**Kick-off: folding power wheelchair**

Our dealers and hire fleets keep asking for a power chair that goes in the boot of an ordinary car. It is for adults who can walk a few steps but not a street, and who often travel with one helper. We plan 4,000 a year at a middle price. Cost matters, but a chair that feels flimsy won't sell.

**Use**
- Carries 115 kg, luggage included, at 6 km/h on the level.
- Climbs a 9° ramp, gets over a 30 mm edge, and must not tip over backwards.
- Runs 3.3 hours on the flat per charge. The battery comes out by hand for charging indoors.
- Holds on the ramp without power, yet a helper can push it when it is switched off.
- Turns round within a 1.7 m circle.
- Lives outdoors: rain, spray, grit.

**Size**
- Open: at most 1,050 long, 620 wide when running straight, 900 high (mm).
- Folded by one person without tools: at most 550 long and 900 high, standing by itself.
- 27 kg with battery, because someone has to lift it.
- At least 370 mm clear between the armrests. Armrest height adjusts by 40 mm without tools.

**Strength, following ISO 7176-8**
- The rider's whole weight (1,130 N) on the footrest, and half of it on one armrest.
- A 600 N push against the back, and a 5 kg bag hung behind it.

**Our shop**

We build and assemble frames. No machine here takes a whole frame, and our frames come out up to 2 mm off across their width. The design has to live with that, without hand-fitting. Special tooling is acceptable where 4,000 chairs a year pay for it.

The designer's answer:

**What the ramp and the boot ask for**

Two demands pull against each other: the ramp wants big motors and the lift into the boot wants none. I size the ramp with 144 kg, which is 115 kg of load and 29 kg of chair, 2 kg over the target. At 9°, with 2% rolling resistance, the pull is 144 × 9.81 × (0.156 + 0.020) = 249 N. On 200 mm tyres that is 12.4 N m at each of two driven wheels. At 6 km/h the wheels turn at 159 rpm.

The boot settles the fold. A chair that folds sideways keeps its open length of over 900 mm, and the limit is 550. It would also need a base that splits between the motors. So I fold it lengthwise. A rear body holds the base, both drives, the battery and two arms rising forward at 50°. A front body holds the legs, casters and footrest. They cross in an X and turn about one transverse axis, 302 mm ahead of the rear axle and 460 mm up. Everything electrical stays on the rear body, so no cable crosses the fold.

For steering, the rear wheels differ in speed and two casters follow. Steered front wheels would need a linkage across the fold and could not turn on the spot. Here the footplate's corner swings at about 750 mm from the middle of the rear axle, a 1.5 m circle.

**Fitting two drives and a battery into the width**

A gearless hub motor is tempting. A sealed motor gives about 14 kN m per cubic metre of rotor for long periods, so 12.4 N m needs 0.89 litres. Even at 80 mm diameter, about what fits inside this tyre's 94 mm bead seat, that is a rotor 176 mm long, over three times the tyre's width. With a 20:1 planetary reducer, a rotor of 48 × 32 mm (58 cm³) gives 0.8 N m. That is 14 N m at the wheel after 10% loss.

At 200 W each, the motors hold about 5.2 km/h on the full ramp. Full speed is for the level.

Brake, motor and reducer lie in line with the axle. The brakes and their levers end 82 mm from the chair's middle, so a battery 96 mm wide slides in between the drives from behind. The spring-applied brake holds 2 N m on the rotor, or 40 N m at the wheel; the ramp asks for 11. A lever on each brake lifts it for pushing, and a micro switch stops the drives while a lever is down.

At 8,000 of each a year, the gear case, bearing plate and motor case are die-cast in A380. They get draft, the gear case has pockets in its thick wall and cored screw holes, and bearing seats, bores, joints and threads are machined. The wheel's steel hub takes the key: at 39 N m the key's flank sees 143 MPa, too close to the yield of a cast rim.

**The fold must carry weight without the lock**

The rider's weight tries to open the X. With the casters trailing, they carry about 560 N of the rider's weight, 207 mm ahead of the pivot. The seat pushes down with about 1,260 N, 67 mm behind it. Together that is 200 N m. I put it into a solid boss on each arm, 67 mm from the pivot, at about 1.5 kN a side. A spring-loaded pin on the right only keeps the chair from folding.

The pin's worst case is a kerb. Both drives at their 39 N m peak push with 780 N, about 430 mm below the pivot, and the pin sits 73 mm from the pivot, so it sees 4.6 kN. Its head takes this load 6 mm outside the guide, so the 12 mm shank in 42CrMo4 bends with roughly 165 MPa at the guide's mouth, which leaves ample room below its yield of about 750, quenched and tempered. The guide itself is only 16 mm of welded aluminium, and the pressure at its mouth has to be worked out before release. Pressing the button pushes the 20 mm head out of the leg's sector plate, and the shank then runs along a slot.

The frames scatter by 2 mm, so the right-hand hinges locate one frame in the next and the left-hand ones float by 2 mm each way. That applies at the fold and the seat. At the back, the left-hand hinge floats by 2 mm outward only.

**Frame, seat and rests**

The frames are welded from sawn or bent 6061-T6 sections, cut plate and a few turned parts. The arms are 63.5 × 25.4 × 2.8 box. They see about 100 N m each near the pivot, 23 MPa at the hole for the stop's boss against a yield of about 115 beside a weld, which leaves room for jolts. Their inside also guides the armrest posts and the joystick cable.

The back is a bent tube, 22.2 × 3, with no welds, so it keeps its temper. With 600 N at its top, each tube bends with about 120 MPa at the hinge. The armrest is a 46 × 12.7 plate of 5052. 565 N at its rear end gives about 107 MPa where it leaves the post.

The footrest is harder. With 1,130 N on the middle of the plate, 132 mm ahead of the two drop tubes, each tube (22.2 × 4) bends with 83 MPa beside a weld. Welded 6061 yields at about 115. Standing on the toe edge would exceed that, so these tubes aren't strong enough yet, and a load test has to settle this corner once they are changed.

**Casters and the 30 mm edge**

The casters carry about 645 N in all. Lifting a 95 mm radius over 30 mm takes 1.07 times that, 690 N, against 780 N at peak. The rear tyres may slip before they deliver it, so the chair may need a short run-up. Each caster stem runs in two flanged 17 × 30 × 7 bearings, 37.5 mm apart. They share one bore, finished while the head tubes sit in the bare cross bar, because no machine here takes the whole frame. At 390 N per caster the lower one sees about 2.0 kN against a static rating of 2.6. The jolt of a run-up comes on top and is still to be worked out.

Two anti-tip rollers sit 160 mm behind the axle and land when the chair has leaned back 13°.

**Supply and covers**

The pack is 28 cells of 3.5 Ah, 25.3 V and 14 Ah in all, so 354 Wh. Charging stops early to leave a tenth free for the energy that comes back downhill. The power button opens a loop that drops the main relay and both brakes without the processor. A broken wire or a pulled plug does the same.

The joystick cable runs down inside the right arm, with 60 mm of slack for 53 mm of armrest travel. The motor leads rise from the brake caps through grommets into the controller's tray.

Covers are PC-ABS mouldings with 2.2 mm walls, drafted, mostly on tapping screws. Motors, reducers, brakes, bearings, tyres, joystick and connectors are bought.

**Order of building**

Each drive is built and closed on the bench, then passed under its anti-tip arm and lifted into the motor plate. Controller, wheels and inner covers follow. The finished front body joins at two shoulder screws and the lock. Then come armrests, outer covers, seat, back and battery. A rear wheel comes off with its cap and one screw, and the battery with one latch.

**Check against the brief**

The model that follows doesn't have the changes named below yet, and all of them hold up its release.

- Open size: met. 932 long of 1,050 and about 805 high of 900. 555 wide, or 562 of 620 with the casters trailing, because the nut ends of their axle bolts then face outward.
- Folded size: met on paper. It stands on the anti-tip and nose rollers, about 490 long of 550 and 800 high of 900. The casters must point forward first, by backing up a little; even then they clear the rear tyres by only 6 mm. One button frees the fold without tools; whether one person manages it alone is to be tested.
- Mass: missed. I aim for 26.7 kg, but the pieces add up to about 29 kg before cables. The ramp's motors are part of the price. Over 2 kg must come off: the rear frame, seat, back and armrests have to be worked out again in lighter sections. If that falls short, I have to ask the buyer whether the battery may come out before the lift.
- 115 kg at 6 km/h, and the 9° ramp: the drives meet both, with 14 N m rated against 12.4 on the ramp, and 28 N × 1.67 m/s = 47 W on the level against 360 at the wheels. The frame's life under that load is to be tested.
- Holding without power: the brakes meet it, 40 N m against 11. Facing downhill, the rear tyres carry less, so their grip on a wet ramp is to be tested. Pushing: possible with both brake levers down, but motors and reducers turn along, so the effort is to be tested.
- 3.3 hours: met on paper. Rolling losses and two held-off brakes draw about 76 W, and 0.9 × 354 / 76 is 4.2 hours at best. By my more careful estimate, cells of 2.5 Ah would last only 2.7 hours, so the pack has cells of 3.5 Ah, for 2.7 × 3.5 / 2.5 = 3.8 hours. They cost more and must still give 10 A each at peak.
- Turning circle: met, 1.5 m of 1.7.
- Between the armrests: met, 410 mm against 370. Armrest height: met, 40.6 mm against 40. The travel runs along the 50° arms, where 48 mm would raise the armrests by only 37 mm. So it is 53 mm, as 53 × sin 50° = 40.6, with the grip screw's five holes spread over all of it; fully raised, 59 mm of the post stay inside the arm.
- 30 mm edge, tipping backwards, and rain, spray and grit: to be tested.
- Strength: back, armrest and bag hooks to be tested. Footrest: missed at the toe edge. That lies 227 mm ahead of the drop tubes, which would bend with 83 × 227 / 132 = 143 MPa against a yield of 115; the right leg is doubtful too. The drop tubes need a larger section for the toe edge, and the footrest frame and right leg have to be worked out with them, at some cost in weight.
- Battery out by hand: met, with one latch.
- Frames 2 mm off: missed. At the fold and the seat the left side floats by that much each way, but two frames off in opposite directions would need 4 mm. At the back it floats outward only, so a narrow back must be sprung apart. The links behind the seat have only 0.1 mm of play at each face and must tilt by 0.6° for every 2 mm instead, which is to be tested. Every left-hand hinge must float by 4 mm each way, the back's too, and the left leg must sit 4 mm further in, because in folding its upper bolt head clears the arm's inner cover by only 0.7 mm; the longer screws' bending and the links' play at 1.2° of tilt have to be worked out.
- Price: not costed. The pieces have to be priced, and the tooling set against 4,000 chairs a year.

design.py (build123d, millimetres) builds the pieces and their assembly, and ends with product, the parts list, where each made piece names the folder of its shop programs. Its other words: bodies: what moves as one, the first standing still; joins: how the copies of a body hold; joints: a tree, each at 0 in the pose drawn; after: joints that move first; holds_by: the pair that keeps a setting, or hand, or load; stops: copies that meet at the end of a range; loops: pins that close a linkage; couples: gears, screws, belts and cables; followers: pushed along until they touch; rolls: how it runs on the floor; springs: their two ends; cables: drawn only; order: each copy with the way it comes from, and how far; show: about six seconds of the product at work; comes_out: pulls right out; along: threaded on before the wire is fixed; slings: cloth or cord fast to two bodies; bends: pressed aside as the other moves; seat: steadied by a rider; carries: the load of its use; yearly: how many are made in a year; spec: the ratings, loads, sizes and flows of such a product; drives: what moves each axis; tools: tool points with their payload; unit: two parts of one bought reducer or screw. Part 1 of 4:

FILE: design.py
"""Folding power wheelchair with two rear drives and two front casters."""

import functools
import math

from build123d import *


# x points forward, y to the rider's left; the origin lies on the floor under the rear axle.
# Names that end in _Y are distances from the middle plane. Right copies come first.
SIDES = (-1, 1)
CUT = Mode.SUBTRACT
PLATE, STRIP = 7.94, 4.76  # aluminium plate
WALL, DRAFT = 2.2, 1.5  # moulded covers
CAST_DRAFT = 1.5
FLOAT = 0.1  # end play on each side of a plain bush
WELD_FLOAT = 2
BUSH_FLANGE = 1
PRESS = 0.01  # interference of bearings, and of hubs that a flat drives
RING_SHRINK, STATOR_SHRINK = 0.1, 0.08  # interference in the warmed cases
GASKET_T, GASKET_SEAT = 2, 1.4  # closed-cell foam, squeezed 30%


def polar(centre, radius, angle):
    return centre[0] + radius * math.cos(math.radians(angle)), centre[1] + radius * math.sin(math.radians(angle))


def ring_of(radius, count, start=0):
    return [polar((0, 0), radius, start + 360 * k / count) for k in range(count)]


def less(point, origin):
    return (point[0] - origin[0], point[1] - origin[1], *point[2:])


def heading(point, origin):
    return math.degrees(math.atan2(point[1] - origin[1], point[0] - origin[0]))


def slope(angle):
    return math.tan(math.radians(angle))


# Rear wheels; sizes along the axle are distances from the middle plane
TYRE_R, TYRE_W, TYRE_Y, TYRE_BLOCKS, TYRE_RING_R = 100, 52, 251.5, 40, 70
AXLE = (0, TYRE_R)
BEAD_R, FLANGE_R, RIM_WALL = 47, 56, 3  # bead seat of ETRTO 50-94
RIM_IN, RIM_FLOOR, RIM_SPLIT, RIM_OUT = 230, 254, 257.5, 273
HUB_D, HUB_COLLAR_D, HUB_PRESS, HUB_IN, HUB_OUT = 28, 31.75, 0.05, 252, 269
RIM_PILOT_D, RIM_WEB, RIM_BOSS, RIM_SCREWS = 38, 3.5, 246.5, ring_of(33, 5, 36)
CAP_R, CAP_Y = 57, 277.5
SNAP_GROOVE, SNAP_FROM, SNAP_W, SNAP_FINGERS = 0.8, 263.5, 2.5, 6
VALVE_Y, VALVE_W = 262, 9

# Drives: brake, motor and planetary reducer in line with the axle, in a greased case whose joints take flange sealant
RATIO = 20
CASE_R, MOUNT_Y, GEAR_MOUTH, CASE_SCREWS = 55, 212, 180, ring_of(48.5, 4, 45)
SPIGOT_D, NOSE_D, NOSE_Y = 48, 45, 250
RING_D, RING_FROM, RING_TO, GEAR_FLOOR = 80, 183, 207, 208.5
OUT_BEARING, OUT_SEATS, OUT_SPACER, OUT_SHOULDER_D = (17, 35, 10), (210, 231), 11, 30  # 6003
SEAL_D, SEAL_Y = 22, 242.5
OUT_FROM, OUT_COLLAR_D, OUT_FLATS, CARRIER_TO = 196.5, 21, 14, 206.5
KEY_W, KEY_L, KEY_DEPTH, KEY_TOP, OUT_TO = 5, 16, 3, OUT_BEARING[0] / 2 + 2.3, HUB_OUT - 0.5  # DIN 6885
KEYWAY_FROM = OUT_TO - KEY_L - KEY_W / 2
MOTOR_MOUTH, MOTOR_FLANGE, MOTOR_R, MOTOR_FLOOR, MOTOR_END = 176, 171, 42.5, 131, 126
STATOR_D, STACK_FROM, STACK_TO, ROTOR_D, AIR_GAP = 78, 138, 170, 48, 0.4
ROTOR_BEARING, ROTOR_SEATS, ROTOR_BOSS_D, ROTOR_PASS_D = (10, 22, 6), (130, 172), 29, 17  # 6900
ROTOR_SEAT_D, ROTOR_END_D, ROTOR_FLAT, ROTOR_FROM, ROTOR_TO, FLAT_L = 13, 8, 3, 113, 195, 11
BRAKE_R, BRAKE_END, BRAKE_SCREWS, BRAKE_CAP_SCREWS = 31, 98, ring_of(25.5, 3), ring_of(23, 2, 90)
BRAKE_CAP_R, CAM_SEAL_CORD = 36, 2
MICRO_BODY, MICRO_HOLES, MICRO_REACH, MICRO_TRAVEL = (20, 6.4, 7, 3), [(s * 4.75, 0) for s in SIDES], 9.3, 1.2  # V4 micro switch: length, width, and heights over and under its holes
MICRO_RUN, MICRO_Y, PLUNGER_X, PLUNGER_D = 22, 90, 2.5, 2.5
LEAD_AT, LEAD_D, LEAD_HOLE_D, STICK_CABLE_D = (-27, 0), 7, 10, 4.5
CAM_D, CAM_END, LEVER_SCREWS = 22, 89.5, ring_of(6.5, 2)
LEVER_T, LEVER_L, LEVER_W, LEVER_ANGLE, LEVER_THROW, GRIP_FROM = 4.76, 98, 16, -6, 25, 58
CRANK, CRANK_X, CRANK_ANGLE = 15, 40, 45

# Arms; u runs up the arm from the axle, v square to it, up and back
ARM_ANGLE = 50


def on_arm(u, v=0):
    return polar(polar(AXLE, u, ARM_ANGLE), v, ARM_ANGLE + 90)


FRAME_BOX, FRAME_Y, FRAME_FROM, FRAME_TO = (63.5, 25.4, 2.8, 3), 232, 140, 596  # width, height, wall, corner
FRAME_MID = FRAME_Y + FRAME_BOX[1] / 2
BEAM_BOX, BEAM_U, BEAM_HOLE_Y, CABLE_HOLE_D = (63.5, 31.75, 3, 3), 159, 150, 14
PIVOT_U, PIVOT_BOSS_D, FOLD = 470, 25.4, 54
STOP_UV, STOP_D = (405, 17), 22.225
LOCK_UV, LOCK_BLOCK, LOCK_OUT = (520, -53), (38.1, 34.925), 245
LOCK_TRAVEL, LOCK_PIN_D, LOCK_HEAD_D, LOCK_SPRING_Y, BUTTON_D, BUTTON_Y, BUTTON_H = 9.5, 12, 20, 227, 18.8, 244, 11
PIVOT, STOP, LOCK = on_arm(PIVOT_U), on_arm(*STOP_UV), on_arm(*LOCK_UV)
COVER_W, COVER_FROM, COVER_TO, COVER_SPLIT, COVER_OUT, COVER_IN = 98, 133, 576.5, 256, 272, 226
SKIRT_TO, SKIRT_DEPTH, INNER_W, WELL_DEPTH = 180, 26, 72, 6
COVER_SCREWS = [(u, v) for u in (235, 340, 558) for v in (-37.5, 37.5)]
COVER_RIBS = (290, 438)
PANEL_FROM, PANEL_W, PANEL_T = 212, 84, 2
HOOKS_U, HOOK_V, HOOK_W, HOOK_L, BARB = (260, 390, 520), 22, 8, 9, 0.6

# Armrests and pods, which slide up the arms
POST_BAR, POST_FROM, GRIP_U, LIFT = (57.15, 19.05, 0, 2), 484, 583, 53
POST_GROOVE, CABLE_GROOVE = (6.6, 3), (6.35, 6)  # width, depth
INDEX_D, INDEX_DEPTH, INDEX_PITCH = 6.2, 3, LIFT / 4
JOINER_D, JOINER_U, JOINER_POCKET = 10, (493, 537), 10.4  # M8 plug and socket in the joystick cable
POST_MID = FRAME_Y + FRAME_BOX[1] - FRAME_BOX[2] - POST_BAR[1] / 2
HOLDER, GRIP_D, GRIP_L, GRIP_TURN, GRIP_WELL_D = (18, 28), 25, 25, 1260, 44
GRIP_Y = POST_MID - POST_BAR[1] / 2 + POST_GROOVE[1] + INDEX_DEPTH - GRIP_L
POD_U, POD_FROM, POD_Y, POD_HALF, POD_TAPER = 630, 577, 237.5, 32.5, 21
POD_SCREWS, POD_BOSS = [(-42, -39), (-42, 39), (12, -35)], 17
POD_DRAIN_D, POD_DRAIN, POD_GROOVE = 5, (-22, 16), (-1, 7)  # angle above the level, distance from the seam
REST_BACK, REST_KNEE, REST_SLOPE, REST_W, REST_T, REST_RUN, REST_BEND_R = 130, (279, 622), 27, 46, 12.7, 170, 25
REST_BOLTS, REST_CABLE, REST_SCREWS, PAD_SCREWS = (114, 136), 151, (104, 163), (-125, -40)
PLUG_PASS_D = 11  # lets the M8 plug through
PAD_T, PAD_RUN = 10, 70
BOX_AT, BOX_L, BOX_W, BOX_H, LID_H, LID_KNEE = (439.5, 605), 107, 59, 30, 13, 12
BOX_SEAT, LID_GASKET_T, LID_GASKET_W, LID_GAP, BOX_REAR_SCREWS = 17.5, 1, 4, 0.7, [(-44.5, s * 19.5) for s in SIDES]
MOUNT_T, MOUNT_FRONT, MOUNT_SCREWS = 1.9, 8.5, [(x, s * 15) for x in (-34, -8) for s in SIDES]
VENT_D, MEMBRANE_D, MEMBRANE_T = 3, 9, 0.3
STICK_X, STICK_D, STICK_BALL, STICK_TILT, STICK_SCREWS = -27, 5, 22, 14, 19
KNOB_D, KNOB_Z, KNOB_H, BOOT_D = 50, 41, 18, 30
PCB_T = 1.6
JOY_BOARD, JOY_CORNER, JOY_AT, JOY_HOLES = (54, 50), 2, 22.5, [(x, y) for x in (-22, 22) for y in (-20, 20)]
KEYS, KEY_D, WINDOW = [(x, y) for x in (12, 24) for y in (-8, 8)], 8, (38, 8, 26)  # the first key is the power switch
SWITCH_H, POWER_SWITCH_H, POWER_TRAVEL = 2, 8, 1.5

# Base, battery and anti-tip rollers
RAIL_BOX, BASE_X, BASE_Z = (25.4, 19.05, 3, 3), (-60, 45), 162
BASE_TOP = BASE_Z + RAIL_BOX[1]
LINK_FOOT, LINK_W = (63, 257), 18
TIP_Y, TIP_AXLE, TIP_BOLT = 72, (-160, 60), (-130, 62)  # the rollers land at 13 degrees, half way to the point of balance
ROLLER_D, ROLLER_W, ROLLER_AXLE_D = 50, 20, 10
PEDAL_T, PEDAL_X, PEDAL_Z, PEDAL_TOP = 3.42, (-171, -119), 41, 70
BAY_T, BAY_X, BAY_W, BAY_Z, BAY_FLANGE_Y, BAY_SCREW_Y = 1.9, (-74, 78), 97.5, 82, 70, 62
BRACKET_X, BRACKET_FROM, BRACKET_TOP, SOCKET_SCREW_Y = 95, 56, 140, 24
PACK_X, PACK_W, PACK_HALF, PACK_WALL, HANDLE_L = (-105, 78), 96, 37.7, 2.5, 30
PACK_Z = BAY_Z + BAY_T + PACK_HALF
CELLS_X, CELL_D, CELL_L, CELL_PITCH = -9, 18.4, 65, 19
CELLS_HALF, CELL_PAD_T, CELL_PAD_SEAT = (72, CELL_L / 2 + 2), 1.5, 1
SEAM_INSET, SEAM_H, LATCH_ROOM, PACK_VENT = 1.3, 1.5, (-85, 8.8), (68.5, 0)
LATCH_X, LATCH_D, LATCH_TRAVEL, LATCH_SEAT, CATCH_T, CATCH_W, CATCH_SCREW = -93, 12, 6, 14, 1.9, 44, (14, 174)
PLUG_W, PLUG_H, CHARGE_W, CHARGE_Y = 32, 16, 22, -26
TRAY_T, TRAY_X, TRAY_HALF, TRAY_SCREW_Y = 2.28, (-72.5, 59), 124, 116
TRAY_MID = sum(TRAY_X) / 2
TOP_L, TOP_W, TOP_H, TOP_FLANGE = 123, 214, 50, 2.6
GASKET_HOLE_D = 9  # round the cover's feet
BOARD, BOARD_CORNER, BOARD_HOLES, STANDOFF_L = (108, 160), 3, [(x, y) for x in (-49, 49) for y in (-75, 0, 75)], 6
GROMMETS = [(x, s * 92) for x in (LEAD_AT[0], 10) for s in SIDES]
LEAD_WAY = (30, 20)  # lets a lead through with its plugs on

# Front body
LEG_D, LEG_WALL, LEG_Y, LEG_ANGLE, LEG_L, LEG_SLOT, LEG_BOLTS, TONGUE = 31.75, 3, 206, 39, 232, 30, (184, 216), 172
LEG_SPACER_D, LEG_SPACER_L = 9.525, 12
CUFF_D, CUFF_WALL, CUFF_L = 34.925, 1.5, 38
GUSSET_T, GUSSET_W, GUSSET_RUN = 12.7, 21, (-6, 64)  # along the bar, from its knee
SECTOR_IN, SECTOR_OUT, SECTOR_R = LEG_Y - PLATE / 2, LEG_Y + PLATE / 2, 97
BOSS_Y = SECTOR_OUT + BUSH_FLANGE + FLOAT
BAR_BOX, BAR_X, BAR_TOP, BAR_SWEEP, BAR_BEND_R, BAR_SHORT = (38.1, 25.4, 3, 3), 508, 254, 30, 120, 7
BAR_Z = BAR_TOP - BAR_BOX[1]
LEG_FOOT = (517, BAR_TOP)
STEM_X, STEM_Y, TRAIL, CASTER_R, CASTER_W, CASTER_GROOVES = 552, 246, 43, 95, 34, 44
HEAD_D, HEAD_NECK_D, HEAD_Z, HEAD_RECESS_D, HEAD_RECESS = 38.1, 35, 206, 33, 6.5
STEM_BEARING, STEM_FLANGE, STEM_PILOT_D, STEM_COLLAR_D = (17, 30, 7), (32.5, 1.5), 12, 28  # F6903
FORK_T, FORK_W, FORK_HALF, FORK_TOP, FORK_RAKE, FORK_EYE_R = 3.42, 38, 25, 199.5, (46, 37), 11
CORE_R, CORE_HALF, CORE_LIP, WINDOW_R, SPOKE_W, SPOKE_T, CORE_HUB_D, CORE_HUB = 74, 15, 2.5, 57, 54, 5, 28.5, 17
CORE_GROOVE, TYRE_BORE_R, TYRE_STRETCH = (61.7, 1.5), 67, 0.6
WHEEL_BEARING, SPOKE_ANGLES = (8, 22, 7), (90, 8)  # 608
DROP_D, DROP_WALL, DROP_Y = 22.225, 4, (90, 143)
HEEL_BOX, HEEL_HALF, FOOT_Z = (25.4, 31.75, 3, 3), 103, 79.3
FOOT_D, FOOT_WALL, FOOT_Y, FOOT_X, FOOT_BEND_R = 25.4, 3, 80, 680, 57
PLATE_Z = FOOT_Z + FOOT_D / 2
FLAP_AXIS, FLAP_LUG_Y, EAR_T, FLAP_H, FLAP_WALL, FLAP_RIB_PITCH, STUD_PITCH, FLAP_UP = (536, 101), 36, 4.2, 12, 3, 28, 17, 91
FLAP_PLAN = [(10, 100, 7), (72, 101, 110), (146, 166, 12), (199, 143, 9), (199, 27, 6), (158, 27, 6)]
NOSE = (722, 89)

# Seat and back
SEAT_PIVOT, SEAT_ANGLE, RAIL_Y, RAIL_X, CROSS_X = (235, 440), 7.5, 165, (-157, 178), (-132, 30, 163)
RAIL_OUT = RAIL_Y + RAIL_BOX[1]
SLEEVE_D, SLEEVE_L, BOSS_HOLE_D = 15.875, 40, 16
PAN_T, PAN_X, PAN_SCREWS_X, TAPE_T = 3.04, (-143, 205), (-110, 30, 140), 1.5
CUSHION_X, CUSHION_W, CUSHION_H, CLOTH = (-140, 222), 392, 44, 1
BACK_PIVOT, BACK_LEAN, BACK_FOLD = (46, 480), 14, 78
BACK_D, BACK_WALL, BACK_TAIL, BACK_TOP, BACK_BEND_R = 22.225, 3, 52, 288, 50
BACK_Y = RAIL_OUT - BUSH_FLANGE - FLOAT - WELD_FLOAT - BACK_D / 2
BACK_HOLE_D, STOP_ROD_D = 10.1, 15.875
LINK_HEAD = polar(polar(BACK_PIVOT, 41, BACK_LEAN - 90), (BACK_D + STOP_ROD_D) / 2, BACK_LEAN)
LINK_Y = MOUNT_Y - FLOAT - BUSH_FLANGE - STRIP
ROD_HALF = LINK_Y - BUSH_FLANGE - FLOAT
PAD_FROM, PAD_CORNER, PAD_CROWN, PAD_HALF, PAD_FRONT, BACK_SHEET = 28, 308, 336, 197, 36, 1.52
BACK_SCREWS = [(x, s * BACK_Y) for x in (60, 210) for s in SIDES]
BAG_HOOKS = [(BACK_TOP, s * 90) for s in SIDES]

# Basket
BASKET_RIM, BASKET_X, BASKET_HALF, STAY_D = 322, (99, 477), 172, 4
STRAP_W, STRAP_T, STRAP_AT, BEAM_STRAP_Y = 20, 1.5, 82, 105


# Sketches and features

def face_of(pieces, plane):
    """A face from arcs (start, middle, end) and points, joined by straight lines."""
    edges = []
    for this, then in zip(pieces, pieces[1:] + pieces[:1]):
        if len(this) == 3:
            edges.append(Edge.make_three_point_arc(*this))
        if (then[0] - this[-1]).length > 1e-5:
            edges.append(Edge.make_line(this[-1], then[0]))
    return plane * Face(Wire(edges))


def outline(corners, plane=Plane.XY):
    """A face through corners (x, y), or (x, y, radius) where the corner is rounded."""
    pieces = []
    for before, this, after in zip(corners[-1:] + corners[:-1], corners, corners[1:] + corners[:1]):
        at = Vector(*this[:2])
        if len(this) < 3 or not this[2]:
            pieces.append([at])
            continue
        a, b = ((Vector(*p[:2]) - at).normalized() for p in (before, after))
        half = math.radians(a.get_angle(b)) / 2
        run = this[2] / math.tan(half)
        pieces.append([at + a * run, at + (a + b).normalized() * (this[2] / math.sin(half) - this[2]), at + b * run])
    return face_of(pieces, plane)


def wraps(circles):
    """For each circle (x, y, radius) in an anticlockwise belt, the angle at which the belt meets it and how far it turns; a negative radius is a hollow."""
    ways = [heading(b, a) - math.degrees(math.asin((b[2] - a[2]) / math.dist(a[:2], b[:2]))) - 90 for a, b in zip(circles, circles[1:] + circles[:1])]
    return [(start, (end - start) % 360 if circle[2] > 0 else -((start - end) % 360)) for circle, start, end in zip(circles, ways[-1:] + ways[:-1], ways)]


def arc_points(centre, radius, start, turn):
    return [Vector(*polar(centre, radius, start + turn * k / 2)) for k in range(3 if radius else 1)]


def belt(circles, plane=Plane.XY):
    """A face wrapped round circles."""
    return face_of([arc_points(circle, circle[2], *wrap) for circle, wrap in zip(circles, wraps(circles))], plane)


def oblong(x0, x1, y0, y1, r=0):
    return [(x0, y0, r), (x1, y0, r), (x1, y1, r), (x0, y1, r)]


def both_ways(half):
    """The corners of an outline that is symmetric about x, from those at +y."""
    return [(c[0], -c[1], *c[2:]) for c in half if c[1]] + half[::-1]


def prism(sketch, z0, z1, draft=0, mode=Mode.ADD, plane=Plane.XY):
    """Extrudes corners or a face from z0 to z1; with draft it narrows toward z1."""
    face = plane.offset(z0) * (outline(sketch) if isinstance(sketch, list) else sketch)
    if face.normal_at().dot(plane.z_dir) * (z1 - z0) < 0:
        face = -face
    extrude(face, abs(z1 - z0), taper=draft, mode=mode)


def post(d, z0, z1, spots=((0, 0),), draft=0, mode=Mode.ADD, plane=Plane.XY):
    """Round bosses or holes from z0 to z1; with draft they narrow toward z1."""
    height = abs(z1 - z0)
    with Locations(*[plane.location * Pos(*spot[:2], (z0 + z1) / 2) * Rot(180 * (z1 < z0), 0, 0) for spot in spots]):
        if draft:
            Cone(d / 2, d / 2 - height * slope(draft), height, mode=mode)
        else:
            Cylinder(d / 2, height, mode=mode)


def spin(profile, mode=Mode.ADD):
    """Revolves corners (radius, z) about z."""
    revolve(outline(profile, Plane.XZ), Axis.Z, mode=mode)


def crown(part, radius):
    """Rounds the topmost edges."""
    fillet(part.faces().sort_by(Axis.Z)[-1].outer_wire().edges(), radius)


def box_section(size, inset=0):
    w, h, _, r = size
    return oblong(inset - w / 2, w / 2 - inset, inset - h / 2, h / 2 - inset, max(r - inset, 0))


def box_tube(size, z0, z1):
    prism(box_section(size), z0, z1)
    prism(box_section(size, size[2]), z0, z1, mode=CUT)


def mitre(z, angle, keep):
    """Cuts a bar through (0, 0, z) at an angle about y."""
    split(bisect_by=Plane((0, 0, z), z_dir=(-slope(angle), 0, 1)), keep=keep)


def arc_slot(radius, start, end, width):
    """An arched slot about the origin, anticlockwise from start to end."""
    at = lambda r, a: Vector(*polar((0, 0), r, a))
    tip = lambda a, way: Vector(*polar(polar((0, 0), radius, a), width / 2, a + way * 90))
    near, far, mid = radius - width / 2, radius + width / 2, (start + end) / 2
    return face_of([[at(far, start), at(far, mid), at(far, end)], [at(far, end), tip(end, 1), at(near, end)],
                    [at(near, end), at(near, mid), at(near, start)], [at(near, start), tip(start, -1), at(far, start)]], Plane.XY)


def hollow_bar(path, outer, inner):
    """Sweeps a tube's section along a path of lines and arcs."""
    start = Plane(path @ 0, x_dir=(path % 0).cross(Vector(0, 0, 1)), z_dir=path % 0)
    sweep(start * Face(outer.outer_wire(), [inner.outer_wire()]), path)


def disc(d):
    return Face(Wire.make_circle(d / 2))


def u_path(length, half, radius, start=0):
    with BuildLine() as path:
        FilletPolyline((start, -half), (length, -half), (length, half), (start, half), radius=radius)
    return path.wire()


def channel(half, height, t):
    """The section of a sheet bent to a U that opens upward, with an inner radius of one thickness."""
    return [(-half, height), (-half, 0, 2 * t), (half, 0, 2 * t), (half, height), (half - t, height), (half - t, t, t), (t - half, t, t), (t - half, height)]


def handed(part, flip):
    with BuildPart() as piece:
        add(part)
        if flip:
            mirror(about=Plane.XZ, mode=Mode.REPLACE)
    return piece.part


# Standard parts

def make_screw(kind, d, length):
    """ISO 4762 cap, ISO 7380 button or pan-head tapping screw."""
    head, high = {"cap": ({4: 7, 6: 10}.get(d), d), "button": ({3: 5.7, 4: 7.6, 6: 10.5, 8: 14}.get(d), 0.55 * d), "tapping": (1.9 * d, 0.83 * d)}[kind]
    tip = (0.1 * d, 0.8 * d) if kind == "tapping" else (0.39 * d, 0.1 * d)
    top = [(head / 2, 0.9 * high), (0.45 * head, high)] if kind == "cap" else [(head / 2, (0.15 if kind == "button" else 0.55) * high), (0.43 * head, 0.65 * high, head / 4), (0.24 * head, high)]
    with BuildPart() as screw:
        spin([(0, -length), (tip[0], -length), (d / 2, tip[1] - length), (d / 2, 0), (head / 2, 0), *top, (0, high)])
        if kind == "tapping":
            for a, b in ((0.5 * d, 0.1 * d), (0.1 * d, 0.5 * d)):
                prism(oblong(-a, a, -b, b), high / 2, high, mode=CUT)
        else:
            prism(ring_of((0.48 if kind == "cap" else 0.36) * d, 6), 0.4 * high, high, mode=CUT)
    return screw.part


def make_shoulder_screw(d, length, thread, thread_l):
    head_h = 4.5
    with BuildPart() as screw:
        spin([(0, -length - thread_l), (thread / 2 - 0.6, -length - thread_l), (thread / 2, 0.6 - length - thread_l), (thread / 2, -length), (d / 2 - 0.3, -length), (d / 2, 0.3 - length),
              (d / 2, 0), (0.8 * d, 0), (0.8 * d, head_h, 1.5), (0, head_h)])
        prism(ring_of(0.29 * d, 6), 1, head_h, mode=CUT)
    return screw.part


def make_lock_nut(d):
    flats, hexagon, high = {6: (10, 5.2, 7), 8: (13, 6.8, 9.2)}[d]
    with BuildPart() as nut:
        prism(ring_of(flats / math.sqrt(3), 6), 0, hexagon)
        post(0.94 * flats, hexagon, high, draft=20)
        post(d, 0, high, mode=CUT)
    return nut.part


def make_ring(bore, outside, length):
    with BuildPart() as ring:
        post(outside, 0, length)
        post(bore, 0, length, mode=CUT)
    return ring.part


def make_inner_ring(size):
    return turned(spacer_profile(size[0], size[0] + 0.32 * (size[1] - size[0]), size[2]))


def make_outer_ring(size):
    bore, outside, width = size
    inner, shield = bore / 2 + 0.16 * (outside - bore) + 0.1, outside / 2 - 0.13 * (outside - bore)
    with BuildPart() as ring:
        spin([(inner, 0.3), (shield, 0.3), (shield, 0), (outside / 2 - 0.3, 0), (outside / 2, 0.3), (outside / 2, width - 0.3), (outside / 2 - 0.3, width), (shield, width), (shield, width - 0.3), (inner, width - 0.3)])
    return ring.part


def make_flanged_ring(size, flange):
    with BuildPart() as ring:
        add(make_outer_ring(size))
        spin(oblong(size[1] / 2 - 1, flange[0] / 2, 0, flange[1]))
    return ring.part


def make_o_ring(bore, cord):
    with BuildPart() as ring:
        Torus((bore + cord) / 2, cord / 2)
    return ring.part


def make_membrane():
    with BuildPart() as membrane:
        post(MEMBRANE_D, 0, MEMBRANE_T)
    return membrane.part


def make_bush(d, length):
    """A flanged polymer bush; z = 0 is the flange's free face."""
    with BuildPart() as bush:
        post(d + 8, 0, BUSH_FLANGE)
        post(d + 2, BUSH_FLANGE, length)
        post(d + 0.08, 0, length, mode=CUT)
    return bush.part


def make_tube_plug(size):
    with BuildPart() as plug:
        prism(box_section(size), 0, 2.5)
        crown(plug, 1.5)
        prism(box_section(size, size[2]), 0, -10)
        prism(box_section(size, size[2] + 1.5), 0, -10, mode=CUT)
    return plug.part


def spacer_profile(bore, outside, length, edge=0.3):
    return [(bore / 2 + edge, 0), (outside / 2 - edge, 0), (outside / 2, edge), (outside / 2, length - edge), (outside / 2 - edge, length), (bore / 2 + edge, length), (bore / 2, length - edge), (bore / 2, edge)]


def turned(profile):
    with BuildPart() as piece:
        spin(profile)
    return piece.part


# Rear wheels

def tread(count, radius, depth, width, y0, y1, angle):
    """Cuts slanted grooves into both shoulders of a tyre that is centred on z = 0."""
    with Locations(*[Rot(0, 0, 360 * (k + (s > 0) / 2) / count) * Pos(radius, 0, s * (y0 + y1) / 2) * Rot(s * angle, 0, 0) for k in range(count) for s in SIDES]):
        Box(2 * depth, width, (y1 - y0) / math.cos(math.radians(angle)), mode=CUT)


def make_rear_tyre():
    half, bead, casing = TYRE_W / 2, (RIM_OUT - RIM_IN) / 2 - RIM_WALL, 4
    ring = [(TYRE_RING_R + 0.7 * s, half - 0.3 - depth) for s, depth in ((-1, 0), (-1, 1.2), (1, 1.2), (1, 0))]
    wall = [(BEAD_R, bead), (CAP_R + 0.3, bead), (CAP_R + 1.5, half - 1, 2), *ring, (TYRE_R - 14, half, 20), (TYRE_R - 2.5, half - 2.5, 7), (TYRE_R, 7, 30)]
    room = [(BEAD_R, bead - casing), (CAP_R + 3, bead - casing, 3), (CAP_R + 8, half - casing - 0.5, 4), (TYRE_R - 8, half - casing - 1, 12)]
    with BuildPart() as tyre:
        spin([(c[0], -c[1], *c[2:]) for c in wall] + wall[::-1] + room + [(c[0], -c[1], *c[2:]) for c in room[::-1]])
        tread(TYRE_BLOCKS, TYRE_R, 6, 3.5, 14, half + 1, 0)
        tread(TYRE_BLOCKS, TYRE_R, 3, 2.5, 1.5, 15, 30)
    return tyre.part


def make_inner_tube():
    half = 14
    with BuildPart() as tube:
        spin(oblong(BEAD_R, TYRE_R - 8, -half, half, 4))
        spin(oblong(BEAD_R + 1, TYRE_R - 9, 1 - half, half - 1, 3), mode=CUT)
        post(6, BEAD_R - 13, BEAD_R + 0.6, [(0, VALVE_Y - TYRE_Y - 1)], plane=Plane.YZ)
        post(6, VALVE_Y - TYRE_Y - 3, VALVE_Y - TYRE_Y + 11, [(BEAD_R - 12, 0)])
    return tube.part


def inner_rim_profile(stock=0):
    """With stock: as cast."""
    rise = slope(CAST_DRAFT)
    barrel, bore, hub = BEAD_R - RIM_WALL - 0.5, (HUB_D - HUB_PRESS) / 2, RIM_PILOT_D / 2
    if stock:
        middle = [(hub + 0.7, RIM_SPLIT + stock, 0.8), (hub + 0.3, HUB_OUT), (bore - 0.3, HUB_OUT), (bore - 0.8, RIM_FLOOR)]
    else:
        middle = [(hub, RIM_SPLIT), (hub, HUB_OUT - 0.5), (hub - 0.5, HUB_OUT), (bore + 0.5, HUB_OUT), (bore, HUB_OUT - 0.5), (bore, RIM_FLOOR)]
    return [(barrel + 0.3, RIM_IN), (FLANGE_R, RIM_IN), (FLANGE_R - 0.2, RIM_IN + RIM_WALL, 1), (BEAD_R, RIM_IN + RIM_WALL, 0.8),
            (BEAD_R - (RIM_SPLIT + stock - RIM_IN - RIM_WALL) * rise / 2, RIM_SPLIT + stock), *middle, (barrel - 0.5, RIM_FLOOR, 2)]


def inner_rim_body(stock=0):
    with BuildPart() as rim:
        spin(inner_rim_profile(stock))
        post(12, RIM_FLOOR, RIM_BOSS, RIM_SCREWS, 3)
        post(4.8, RIM_BOSS, RIM_SPLIT + stock, RIM_SCREWS, 2, CUT)  # cored, then drilled and tapped
    return rim.part


def make_inner_rim():
    with BuildPart() as rim:
        add(inner_rim_body())
        post(6, RIM_BOSS, RIM_SPLIT, RIM_SCREWS, mode=CUT)
        spin(oblong(RIM_PILOT_D / 2 - SNAP_GROOVE, RIM_PILOT_D / 2 + 2, SNAP_FROM, SNAP_FROM + SNAP_W), mode=CUT)
    return rim.part


def hub_profile():
    bore, r, collar = OUT_BEARING[0] / 2, HUB_D / 2, HUB_COLLAR_D / 2
    return [(bore + 0.5, HUB_IN), (collar - 0.3, HUB_IN), (collar, HUB_IN + 0.3), (collar, RIM_FLOOR), (r, RIM_FLOOR), (r, HUB_OUT - 1), (r - 0.5, HUB_OUT), (bore + 0.5, HUB_OUT), (bore, HUB_OUT - 0.5), (bore, HUB_IN + 0.5)]


def make_wheel_hub():
    """Steel takes the key, and a knurl passes the torque on to the rim."""
    with BuildPart() as hub:
        spin(hub_profile())
        prism(oblong(0, KEY_TOP, -KEY_W / 2, KEY_W / 2), HUB_IN, HUB_OUT, mode=CUT)
    return hub.part


def outer_rim_profile(stock=0):
    web, bore, flange = RIM_SPLIT + RIM_WEB, RIM_PILOT_D / 2 + 0.03, RIM_OUT - RIM_WALL
    inside = [(BEAD_R - RIM_WALL, RIM_OUT, 1), (BEAD_R - RIM_WALL - 0.8, web, 1.5)]
    centre = [(bore - stock, web), (bore - 0.8, RIM_SPLIT)] if stock else [(bore, web), (bore, RIM_SPLIT)]
    return [(BEAD_R - 0.4, RIM_SPLIT), (BEAD_R, flange, 0.8), (FLANGE_R - 0.2, flange, 1), (FLANGE_R, RIM_OUT), *inside, *centre]


def valve_notch():
    with BuildPart() as notch:
        prism(oblong(BEAD_R - 18, BEAD_R + 4, -VALVE_W / 2, VALVE_W / 2, 2), RIM_SPLIT, VALVE_Y + 2.8, 3)
    return notch.part


def outer_rim_body(stock=0):
    with BuildPart() as rim:
        spin(outer_rim_profile(stock))
        add(valve_notch(), mode=CUT)
    return rim.part


def make_outer_rim():
    with BuildPart() as rim:
        add(outer_rim_body())
        post(6.6, RIM_SPLIT, RIM_SPLIT + RIM_WEB, RIM_SCREWS, mode=CUT)
    return rim.part


def make_wheel_cap():
    under, sleeve, bead = CAP_Y - 2, RIM_PILOT_D / 2 + 0.1, SNAP_FROM + SNAP_W
    with BuildPart() as cap:
        spin([(0, under), (sleeve - 0.1, under), (sleeve, bead + 0.05), (sleeve - 0.7, bead - 0.35), (sleeve - 0.7, bead - 0.7), (sleeve + 0.2, SNAP_FROM + 0.2), (sleeve + 1.3, SNAP_FROM + 0.2), (sleeve + 1.5, under),
              (CAP_R - 2.2, under, 0.7), (CAP_R - 2, RIM_OUT), (CAP_R, RIM_OUT), (CAP_R - 0.15, CAP_Y, 2), (0, CAP_Y)])
        for k in range(SNAP_FINGERS):
            prism(oblong(sleeve - 2, sleeve + 3, -1.6, 1.6), SNAP_FROM, under, 3, CUT, Plane.XY.rotated((0, 0, 360 * k / SNAP_FINGERS)))
    return cap.part


# Drives

def gear_case_profile(stock=0):
    ring, seat, pass_r, width = (RING_D - RING_SHRINK) / 2, (OUT_BEARING[1] - PRESS) / 2, OUT_SHOULDER_D / 2, OUT_BEARING[2]
    rise, neck, low, high = slope(CAST_DRAFT), MOUNT_Y + PLATE + 1, OUT_SEATS[0] + width, OUT_SEATS[1]
    top = CASE_R - (MOUNT_Y + stock - GEAR_MOUTH) * rise
    nose = [(NOSE_D / 2, neck + 1.5), (NOSE_D / 2 - (NOSE_Y - neck) * rise, NOSE_Y, 1)]
    if stock:
        return [(CASE_R, GEAR_MOUTH - stock), (top, MOUNT_Y + stock), (SPIGOT_D / 2 + 0.7, MOUNT_Y + stock, 0.8), (SPIGOT_D / 2 + 0.4, neck), *nose, (seat - 0.3, NOSE_Y), (seat - 1, high + stock),
                (pass_r - 0.4, high + stock), (pass_r - 0.9, low - stock), (seat - 0.9, low - stock), (seat - 0.4, GEAR_FLOOR), (ring - 4.2, GEAR_FLOOR), (ring - 4, RING_TO - stock), (ring - 1.2, RING_TO - stock, 0.8), (ring - 0.3, GEAR_MOUTH - stock)]
    return [(CASE_R, GEAR_MOUTH), (top, MOUNT_Y), (SPIGOT_D / 2, MOUNT_Y), (SPIGOT_D / 2, neck + 0.3), *nose, (seat + 0.5, NOSE_Y), (seat, NOSE_Y - 1), (seat, high),
            (pass_r, high), (pass_r, low), (seat, low), (seat, GEAR_FLOOR + 0.5), (seat + 0.5, GEAR_FLOOR), (ring - 4.2, GEAR_FLOOR), (ring - 4.05, RING_TO), (ring, RING_TO), (ring, GEAR_MOUTH + 0.5), (ring + 0.5, GEAR_MOUTH)]


def gear_case_body(stock=0):
    pocket_r, pocket_w, pocket_half = 47.3, 7.6, 33
    with BuildPart() as case:
        spin(gear_case_profile(stock))
        for angle in range(0, 360, 90):
            loft([Pos(0, 0, z) * arc_slot(pocket_r, angle - pocket_half, angle + pocket_half, pocket_w - 2 * (MOUNT_Y - z) * slope(2)) for z in (GEAR_MOUTH + 3.5, MOUNT_Y + 1)], ruled=True, mode=CUT)
        for mouth in (GEAR_MOUTH - stock, MOUNT_Y + stock):
            post(4.9, mouth, (GEAR_MOUTH + MOUNT_Y) / 2, CASE_SCREWS, CAST_DRAFT, CUT)  # cored, then drilled and tapped
    return case.part


def make_gear_case():
    with BuildPart() as case:
        add(gear_case_body())
        post(6, GEAR_MOUTH, MOUNT_Y, CASE_SCREWS, mode=CUT)
    return case.part


def bearing_plate_profile(stock=0):
    ring, stator, seat, boss, way = (RING_D - RING_SHRINK) / 2 - 0.02, (STATOR_D - STATOR_SHRINK) / 2 - 0.02, (ROTOR_BEARING[1] - PRESS) / 2, ROTOR_BOSS_D / 2, ROTOR_PASS_D / 2
    low, high, foot, floor = MOTOR_MOUTH - stock, GEAR_MOUTH + stock, ROTOR_SEATS[1], ROTOR_SEATS[1] + ROTOR_BEARING[2] + 0.2
    lip = MOTOR_MOUTH - 3
    web = [(ring - 3.5, RING_FROM + stock), (ring - 4, GEAR_MOUTH, 0.8)]
    under = [(boss - 0.3, foot), (boss, MOTOR_MOUTH + 0.5, 0.8), (stator - 3.5, MOTOR_MOUTH + 0.5, 0.8), (stator - 3, lip)]
    if stock:
        return [(CASE_R, low), (CASE_R - 0.2, high), (ring + 0.7, high), (ring + 0.4, RING_FROM + stock), *web, (way - 0.6, GEAR_MOUTH), (way - 0.4, floor - stock), (seat - 0.8, floor - stock), (seat - 0.4, foot),
                *under, (stator + 0.4, lip), (stator + 0.7, low)]
    return [(CASE_R, low), (CASE_R - 0.2, high), (ring, high), (ring, RING_FROM - 0.5), (ring - 0.5, RING_FROM), *web, (way, GEAR_MOUTH), (way, floor), (seat, floor), (seat, foot + 0.5), (seat + 0.5, foot),
            *under, (stator - 0.5, lip), (stator, lip + 0.5), (stator, low)]


def make_bearing_plate():
    with BuildPart() as plate:
        spin(bearing_plate_profile())
        post(6.6, MOTOR_MOUTH, GEAR_MOUTH, CASE_SCREWS, mode=CUT)
    return plate.part


def motor_case_profile(stock=0):
    bore, seat, boss, way = (STATOR_D - STATOR_SHRINK) / 2, (ROTOR_BEARING[1] - PRESS) / 2, ROTOR_BOSS_D / 2, ROTOR_PASS_D / 2
    top = ROTOR_SEATS[0] + ROTOR_BEARING[2]
    outside = [(MOTOR_R - (MOTOR_FLANGE - MOTOR_END) * slope(CAST_DRAFT), MOTOR_END, 2.5), (MOTOR_R, MOTOR_FLANGE, 0.8), (CASE_R - 0.2, MOTOR_FLANGE, 1), (CASE_R, MOTOR_MOUTH + stock)]
    floor = [(bore - 2, STACK_FROM + stock), (bore - 2.4, MOTOR_FLOOR, 1.5), (boss, MOTOR_FLOOR, 0.8), (boss - 0.3, top)]
    if stock:
        return [*outside, (bore - 0.3, MOTOR_MOUTH + stock), (bore - 1.3, STACK_FROM + stock), *floor, (seat - 0.4, top), (seat - 0.8, ROTOR_SEATS[0] + stock), (way - 0.4, ROTOR_SEATS[0] + stock), (way - 0.7, MOTOR_END)]
    return [*outside, (bore + 0.5, MOTOR_MOUTH), (bore, MOTOR_MOUTH - 0.5), (bore, STACK_FROM), *floor, (seat + 0.5, top), (seat, top - 0.5), (seat, ROTOR_SEATS[0]), (way, ROTOR_SEATS[0]), (way, MOTOR_END)]


def make_motor_case():
    with BuildPart() as case:
        spin(motor_case_profile())
        post(6.6, MOTOR_FLANGE, MOTOR_MOUTH, CASE_SCREWS, mode=CUT)
        post(4, MOTOR_END, MOTOR_FLOOR, BRAKE_SCREWS, mode=CUT)
        post(LEAD_HOLE_D, MOTOR_END, MOTOR_FLOOR, [LEAD_AT], mode=CUT)
    return case.part


def make_lead_seal():
    """Its wall is squeezed 14% between lead and hole."""
    bore, r, flange = LEAD_D / 2, LEAD_HOLE_D / 2 + 0.25, LEAD_HOLE_D / 2 + 2
    return turned([(bore, MOTOR_END + 0.5), (r - 0.6, MOTOR_END + 0.5), (r, MOTOR_END + 1.5), (r, MOTOR_FLOOR), (flange, MOTOR_FLOOR), (flange, MOTOR_FLOOR + 1.5), (bore, MOTOR_FLOOR + 1.5)])


def output_shaft_profile():
    r, collar, end = OUT_BEARING[0] / 2, OUT_COLLAR_D / 2, OUT_TO
    return [(0, OUT_FROM), (collar - 0.5, OUT_FROM), (collar, OUT_FROM + 0.5), (collar, OUT_SEATS[0]), (r, OUT_SEATS[0]), (r, HUB_IN - 10), (r - 0.015, HUB_IN - 9), (r - 0.015, end - 0.8), (r - 0.8, end), (0, end)]


def make_output_shaft():
    r = OUT_BEARING[0] / 2
    with BuildPart() as shaft:
        spin(output_shaft_profile())
        for s in SIDES:
            prism(oblong(s * OUT_FLATS / 2, s * OUT_COLLAR_D, -OUT_COLLAR_D, OUT_COLLAR_D), OUT_FROM, CARRIER_TO, mode=CUT)
        prism(oblong(-KEY_W / 2, KEY_W / 2, KEYWAY_FROM, OUT_TO + KEY_W, KEY_W / 2), r - KEY_DEPTH, r + 1, mode=CUT, plane=Plane.YZ)
        spin(tapped_hole(6, 1, OUT_TO, -1, 16), mode=CUT)
    return shaft.part


def tapped_hole(d, pitch, mouth, way, depth):
    """The profile of a blind thread, with the tap drill's run-on and point."""
    core, drilled = (d - pitch) / 2, depth + 3 * pitch
    return [(0, mouth), (d / 2, mouth), (d / 2, mouth + way * depth), (core, mouth + way * depth), (core, mouth + way * drilled), (0, mouth + way * (drilled + 0.6 * core))]


def make_key():
    with BuildPart() as key:
        prism(oblong(0, KEY_W, -KEY_W / 2, KEY_W / 2), -KEY_L, 0)
    return key.part


SHAFT_SPACER = spacer_profile(OUT_BEARING[0] + 0.1, SEAL_D, OUT_SPACER)


def make_shaft_spacer():
    return turned(SHAFT_SPACER)


def make_shaft_seal():
    lip, seat = SEAL_D / 2, OUT_BEARING[1] / 2
    return turned([(seat, 0), (seat, 7), (lip + 1, 7), (lip, 3), (lip, 2), (lip + 2, 2), (lip + 2.5, 5.5), (seat - 1.5, 5.5), (seat - 1.5, 0)])


def rotor_shaft_profile():
    end, journal, seat, width = ROTOR_END_D / 2, ROTOR_BEARING[0] / 2, ROTOR_SEAT_D / 2 + 0.015, ROTOR_BEARING[2]
    (a, b), hub, sun, lead = ROTOR_SEATS, ROTOR_FROM + FLAT_L, ROTOR_TO - FLAT_L, journal - 0.1
    return [(0, ROTOR_FROM), (end - 0.5, ROTOR_FROM), (end, ROTOR_FROM + 0.5), (end, hub), (lead - 0.3, hub), (lead, hub + 0.3), (lead, a - 1), (journal, a - 0.5), (journal, a + width), (seat, a + width), (seat + 1, a + width + 1), (seat + 1, STACK_FROM),
            (seat, STACK_FROM), (seat, b - 0.5), (seat - 0.5, b), (journal, b), (journal, b + width + 0.5), (lead, b + width + 1), (lead, sun - 0.3), (lead - 0.3, sun), (end, sun), (end, ROTOR_TO - 0.5), (end - 0.5, ROTOR_TO), (0, ROTOR_TO)]


def make_rotor_shaft():
    with BuildPart() as shaft:
        spin(rotor_shaft_profile())
        for start in (ROTOR_FROM, ROTOR_TO - FLAT_L):
            prism(oblong(ROTOR_FLAT, ROTOR_END_D, -ROTOR_END_D, ROTOR_END_D), start, start + FLAT_L, mode=CUT)
    return shaft.part


def make_stator():
    bore, slots = ROTOR_D / 2 + AIR_GAP, 12
    with BuildPart() as stator:
        spin([(r, STACK_FROM + z) for r, z in spacer_profile(2 * bore, STATOR_D, STACK_TO - STACK_FROM)])
        with Locations((0, 0, (STACK_FROM + STACK_TO) / 2)), PolarLocations(bore + 5.5, slots):
            Box(8, 12, STACK_TO - STACK_FROM + 9)  # coils
    return stator.part


def make_rotor():
    with BuildPart() as rotor:
        spin([(r, STACK_FROM + z) for r, z in spacer_profile(ROTOR_SEAT_D, ROTOR_D, STACK_TO - STACK_FROM)])
        post(7, STACK_FROM, STACK_TO, ring_of(14, 5), mode=CUT)
    return rotor.part


def flatted_bore(z0, z1):
    r = (ROTOR_END_D - PRESS) / 2
    chord = math.sqrt(r * r - ROTOR_FLAT ** 2)
    prism(face_of([[Vector(ROTOR_FLAT, chord), Vector(-r, 0), Vector(ROTOR_FLAT, -chord)]], Plane.XY), z0, z1, mode=CUT)


def make_ring_gear():
    return turned([(r, RING_FROM + z) for r, z in spacer_profile(RING_D - 10, RING_D, RING_TO - RING_FROM, 0.5)])


def make_sun_gear():
    with BuildPart() as sun:
        post(16, ROTOR_TO - FLAT_L, ROTOR_TO)
        flatted_bore(ROTOR_TO - FLAT_L, ROTOR_TO)
    return sun.part


def make_planet_carrier():
    r = OUT_COLLAR_D / 2
    chord = math.sqrt(r * r - OUT_FLATS ** 2 / 4)
    with BuildPart() as carrier:
        post(RING_D - 11, OUT_FROM - 0.5, CARRIER_TO)
        post(26.4, ROTOR_TO - FLAT_L + 1, OUT_FROM - 0.5, ring_of(21.4, 3))
        prism(face_of([[Vector(s * OUT_FLATS / 2, s * chord), Vector(0, s * r), Vector(-s * OUT_FLATS / 2, s * chord)] for s in SIDES], Plane.XY), OUT_FROM - 0.5, CARRIER_TO, mode=CUT)
    return carrier.part


def make_brake():
    with BuildPart() as brake:
        post(2 * BRAKE_R, BRAKE_END, MOTOR_END)
        post(ROTOR_END_D + 8.4, ROTOR_FROM - 2, MOTOR_END, mode=CUT)
        post(41, MOTOR_END - 7.2, MOTOR_END - 3.8, mode=CUT)  # room of the friction disc
        post(CAM_D + 0.1, BRAKE_END, BRAKE_END + 8, mode=CUT)
        post(CAM_D + 8.2, BRAKE_END + 4.9, BRAKE_END + 8.1, mode=CUT)  # room of the release cam
        post(4.5, BRAKE_END, MOTOR_END, BRAKE_SCREWS, mode=CUT)
        post(8, BRAKE_END, MOTOR_END - 20, BRAKE_SCREWS, mode=CUT)
        post(3, BRAKE_END, BRAKE_END + 7, BRAKE_CAP_SCREWS, mode=CUT)
        post(LEAD_HOLE_D, BRAKE_END, MOTOR_END, [LEAD_AT], mode=CUT)
    return brake.part


def make_freewheel_switch():
    """Shut while the brake lever is up and presses its plunger; the origin lies between its holes."""
    length, width, over, under = MICRO_BODY
    with BuildPart() as switch:
        prism(oblong(-length / 2, length / 2, -over, under, 0.5), 0, width)
        post(2.4, 0, width, MICRO_HOLES, mode=CUT)
        post(PLUNGER_D + 0.1, over, under, [(PLUNGER_X, width / 2)], mode=CUT, plane=Plane.XZ)
    return switch.part

def make_switch_plunger():
    tip = MICRO_REACH - MICRO_TRAVEL
    with BuildPart() as plunger:
        post(PLUNGER_D, MICRO_BODY[3] + 0.5, tip, [(PLUNGER_X, MICRO_BODY[1] / 2)], plane=Plane.XZ)
        fillet(plunger.edges().sort_by(Axis.Y)[0], 0.8)
    return plunger.part


def on_switch(run=0, rise=0):
    """In side view, about the axle."""
    return polar(polar((0, 0), MICRO_RUN + run, LEVER_ANGLE), LEVER_W / 2 + MICRO_REACH - MICRO_TRAVEL + rise, LEVER_ANGLE + 90)


def make_brake_disc():
    with BuildPart() as rotor:
        post(ROTOR_END_D + 8, ROTOR_FROM, ROTOR_FROM + FLAT_L)
        post(40, MOTOR_END - 7, MOTOR_END - 4)
        flatted_bore(ROTOR_FROM, ROTOR_FROM + FLAT_L)
    return rotor.part


def make_release_cam():
    with BuildPart() as cam:
        post(CAM_D, CAM_END, BRAKE_END + 8)
        post(CAM_D + 8, BRAKE_END + 5, BRAKE_END + 8)
        post(4, CAM_END, CAM_END + 9, LEVER_SCREWS, mode=CUT)
    return cam.part


BRAKE_CAP_H, CAM_SEAL_W, BRAKE_GASKET = MOTOR_END - GASKET_SEAT - BRAKE_END, 1.3 * CAM_SEAL_CORD, (2 * BRAKE_CAP_R - 2, 2 * BRAKE_CAP_R + 6)
SWITCH_BOSSES = [(x, s * z) for x, z in (on_switch(*at) for at in MICRO_HOLES) for s in SIDES]  # one pair for each hand


def switch_pilots():
    with BuildPart() as pilots:
        post(1.85, BRAKE_CAP_H + BRAKE_END - MICRO_Y, BRAKE_CAP_H + 0.8, SWITCH_BOSSES, PIN_DRAFT)
    return pilots.part


def make_brake_cap():
    """Shut by a gasket on the motor case, an O-ring on the release cam that is squeezed 20%, and a seal on the lead."""
    top, collar, seat = BRAKE_CAP_H + WALL, BRAKE_CAP_H + CAM_SEAL_W + 1.9, BRAKE_CAP_H + BRAKE_END - MICRO_Y
    with BuildPart() as cap:
        post(2 * (BRAKE_CAP_R + WALL), 0, top, draft=DRAFT)
        crown(cap, 3)
        post(CAM_D + 7.6, top, collar, draft=3)
        post(5.2, top, seat, SWITCH_BOSSES, 2)
        add(switch_pilots(), mode=CUT)
        spin([(0, 0), (BRAKE_CAP_R, 0), (BRAKE_CAP_R - BRAKE_CAP_H * slope(DRAFT), BRAKE_CAP_H, 0.7), (0, BRAKE_CAP_H)], mode=CUT)
        post(CAM_D + 1.6 * CAM_SEAL_CORD, BRAKE_CAP_H, BRAKE_CAP_H + CAM_SEAL_W, mode=CUT)
        for d, spots in ((CAM_D + 0.5, [(0, 0)]), (3.4, BRAKE_CAP_SCREWS), (LEAD_HOLE_D, [LEAD_AT])):
            post(d, BRAKE_CAP_H, collar, spots, mode=CUT)
    return cap.part


def make_brake_gasket():
    return make_ring(*BRAKE_GASKET, GASKET_T)


def lever_blank(length, height):
    with BuildPart() as blank:
        prism(oblong(0, length, -LEVER_W / 2, LEVER_W / 2, 3), 0, height)
        post(28, 0, height)
        post(4.8, 0, height, LEVER_SCREWS, mode=CUT)
    return blank.part


def make_brake_lever():
    """Cranked outward, past the rim of the brake cap."""
    t, knee, shift = LEVER_T, CRANK_X + CRANK / slope(CRANK_ANGLE), LEVER_T * slope(CRANK_ANGLE / 2)
    inboard = [(-LEVER_W, 0), (CRANK_X, 0, 2 * t), (knee, CRANK, t), (LEVER_L, CRANK)]
    outboard = [(-LEVER_W, t), (CRANK_X - shift, t, t), (knee - shift, CRANK + t, 2 * t), (LEVER_L, CRANK + t)]
    with BuildPart() as lever:
        add(lever_blank(LEVER_L, CRANK + t))
        prism(inboard + outboard[::-1], -LEVER_W, LEVER_W, mode=Mode.INTERSECT, plane=Plane.XZ)
    return lever.part


def make_lever_grip():
    skin = 2.2
    with BuildPart() as grip:
        prism(oblong(GRIP_FROM, LEVER_L + skin, -LEVER_W / 2 - skin, LEVER_W / 2 + skin, 6), -skin, LEVER_T + skin)
        fillet(grip.edges().filter_by(Plane.XY), 2)
        prism(oblong(0, LEVER_L, -LEVER_W / 2, LEVER_W / 2, 3), 0, LEVER_T, mode=CUT)
    return grip.part


# Rear frame: one aluminium weldment

ARM_HOLES = [(0, PIVOT_U, PIVOT_BOSS_D + 0.1), (STOP_UV[1], STOP_UV[0], 22.5), (0, GRIP_U, 6.6), (0, BEAM_U, CABLE_HOLE_D)]  # v, u, diameter


def make_arm_frame():
    with BuildPart() as frame:
        box_tube(FRAME_BOX, FRAME_FROM, FRAME_TO)
        for v, u, d in ARM_HOLES:
            post(d, -FRAME_BOX[1], FRAME_BOX[1], [(v, u)], mode=CUT, plane=Plane.XZ)
    return frame.part


def make_cross_beam():
    with BuildPart() as beam:
        box_tube(BEAM_BOX, -FRAME_Y, FRAME_Y)
        post(CABLE_HOLE_D, 0, BEAM_BOX[1], [(0, s * BEAM_HOLE_Y) for s in SIDES], mode=CUT, plane=Plane.XZ)
    return beam.part


SHEET_PILOT = 3.3  # for a tapping screw 4.2


def base_beam_holes(rear):
    """Mouth and direction of the pilot holes for the battery frame, the top cover and the lock bracket."""
    w, h = RAIL_BOX[0] / 2, RAIL_BOX[1] / 2
    holes = [((0, up * h, s * y), (0, -up, 0)) for up, y in ((-1, BAY_SCREW_Y), (1, TRAY_SCREW_Y)) for s in SIDES]
    return holes + [((-w, CATCH_SCREW[1] - BASE_Z - h, s * CATCH_SCREW[0]), (1, 0, 0)) for s in SIDES] * rear


def base_beam(rear):
    with BuildPart() as beam:
        box_tube(RAIL_BOX, -MOUNT_Y, MOUNT_Y)
        for at, direction in base_beam_holes(rear):
            post(SHEET_PILOT, 0, 2 * RAIL_BOX[2], mode=CUT, plane=Plane(at, z_dir=direction))
    return beam.part


def make_front_base_beam():
    return base_beam(False)


def make_rear_base_beam():
    return base_beam(True)


def make_motor_plate():
    near, far, half = BEAM_U - BEAM_BOX[1] / 2, BEAM_U + BEAM_BOX[1] / 2, BEAM_BOX[0] / 2
    rear = BASE_X[0] - RAIL_BOX[0] / 2 + 2
    circles = [(*AXLE, CASE_R + 2), (*on_arm(near, 3 - half), 0), (*on_arm(near, half), 0), (*on_arm(far - 3, half), 0), (*LINK_FOOT, 12), (-5, 232, -45), (rear, BASE_TOP - 2, 6), (rear, BASE_Z + 2, 6)]
    with BuildPart() as plate:
        prism(belt([less(c, AXLE) for c in circles]), 0, PLATE)
        post(SPIGOT_D + 0.3, 0, PLATE, mode=CUT)
        post(6.6, 0, PLATE, CASE_SCREWS, mode=CUT)
        post(8, 0, PLATE, [less(LINK_FOOT, AXLE)], mode=CUT)
    return plate.part


def make_anti_tip_arm():
    front, rear = BASE_X[1] + RAIL_BOX[0] / 2 - 2, BASE_X[0] - RAIL_BOX[0] / 2
    circles = [(front, BASE_Z, 0), (rear, BASE_Z, 0), (*TIP_AXLE, 12), (*TIP_BOLT, 11), (-20, 84, -56), (front - 4, BASE_Z - 12, 4)]
    with BuildPart() as arm:
        prism(belt([less(c, AXLE) for c in circles]), 0, PLATE)
        post(6.6, 0, PLATE, [less(TIP_AXLE, AXLE), less(TIP_BOLT, AXLE)], mode=CUT)
    return arm.part


PIVOT_BOSS_L = FRAME_Y + FRAME_BOX[1] - BOSS_Y
STOP_BOSS_Y = SECTOR_IN - WELD_FLOAT - 0.5
STOP_BOSS_L = FRAME_Y + FRAME_BOX[1] - STOP_BOSS_Y


def rod_profile(d, length, edge=0.5):
    return [(0, 0), (d / 2 - edge, 0), (d / 2, edge), (d / 2, length - edge), (d / 2 - edge, length), (0, length)]


def make_pivot_boss():
    with BuildPart() as boss:
        spin(rod_profile(PIVOT_BOSS_D, PIVOT_BOSS_L))
        spin(tapped_hole(10, 1.5, 0, 1, 20), mode=CUT)
    return boss.part


def make_stop_boss():
    with BuildPart() as boss:
        post(STOP_D, 0, STOP_BOSS_L)
    return boss.part


LOCK_CENTRE = (0, LOCK_UV[1] + FRAME_BOX[0] / 2 + LOCK_BLOCK[1] / 2)
LOCK_BORES = [(LOCK_PIN_D, BOSS_Y), (16.5, LOCK_SPRING_Y), (20, BUTTON_Y - LOCK_TRAVEL)]  # diameter, floor


def make_lock_housing():
    with BuildPart() as housing:
        prism(box_section((*LOCK_BLOCK, 0, 3)), BOSS_Y, LOCK_OUT)
        for d, floor in LOCK_BORES:
            post(d, floor, LOCK_OUT, [LOCK_CENTRE], mode=CUT)
    return housing.part


LOCK_PIN_END, LOCK_LEAD = BUTTON_Y + BUTTON_H - 0.3, 3.5  # the taper draws the sector into line
LOCK_PIN = [(0, SECTOR_IN + 0.1), (LOCK_HEAD_D / 2 - 0.5, SECTOR_IN + 0.1), (LOCK_HEAD_D / 2, SECTOR_IN + 0.6), (LOCK_HEAD_D / 2, BOSS_Y - LOCK_LEAD), (LOCK_HEAD_D / 2 - LOCK_LEAD / 2, BOSS_Y), (LOCK_PIN_D / 2 - 0.04, BOSS_Y),
            (LOCK_PIN_D / 2 - 0.04, BUTTON_Y), (3, BUTTON_Y), (3, LOCK_PIN_END - 0.6), (2.4, LOCK_PIN_END), (0, LOCK_PIN_END)]
RELIEF_W, RELIEF_D = 2, 4.6  # behind an M6 thread


def make_lock_pin():
    with BuildPart() as pin:
        spin(LOCK_PIN)
        spin(oblong(RELIEF_D / 2, LOCK_PIN_D / 2, BUTTON_Y, BUTTON_Y + RELIEF_W), mode=CUT)
    return pin.part


BUTTON = rod_profile(BUTTON_D, BUTTON_H, 0.8)


def make_release_button():
    with BuildPart() as button:
        spin(BUTTON)
        post(6, 0, BUTTON_H, mode=CUT)
    return button.part


LOCK_SPRING = (15, 1, BUTTON_Y - LOCK_SPRING_Y)  # outside, wire, fitted length
LATCH_SPRING = (8.2, 0.8, 2 * (PACK_HALF - PACK_WALL) - LATCH_SEAT - 2)


def make_spring(size):
    return make_ring(size[0] - 2 * size[1], size[0], size[2])


# Arm covers: x is u, y is v, z = 0 is their seam

COVER_H, INNER_H = COVER_OUT - COVER_SPLIT, COVER_SPLIT - COVER_IN
PANEL_SEAT = COVER_H - PANEL_T
BOSS_D, PILOT_D, PIN_DRAFT, WELL_D = 6.2, 2.45, 0.6, 6.4  # for a tapping screw 2.9


def outer_cover_body(inset):
    half = COVER_W / 2 + SKIRT_DEPTH * slope(1) - inset
    with BuildPart() as body:
        prism(oblong(COVER_FROM + inset, COVER_TO - inset, -half, half, 7 - inset), -SKIRT_DEPTH, COVER_H - inset, 1)
        crown(body, 3.2 - inset)
        if inset:
            prism(oblong(PANEL_FROM - inset, COVER_TO, -COVER_W, COVER_W), PANEL_SEAT - inset, COVER_H, mode=CUT)
    return body.part
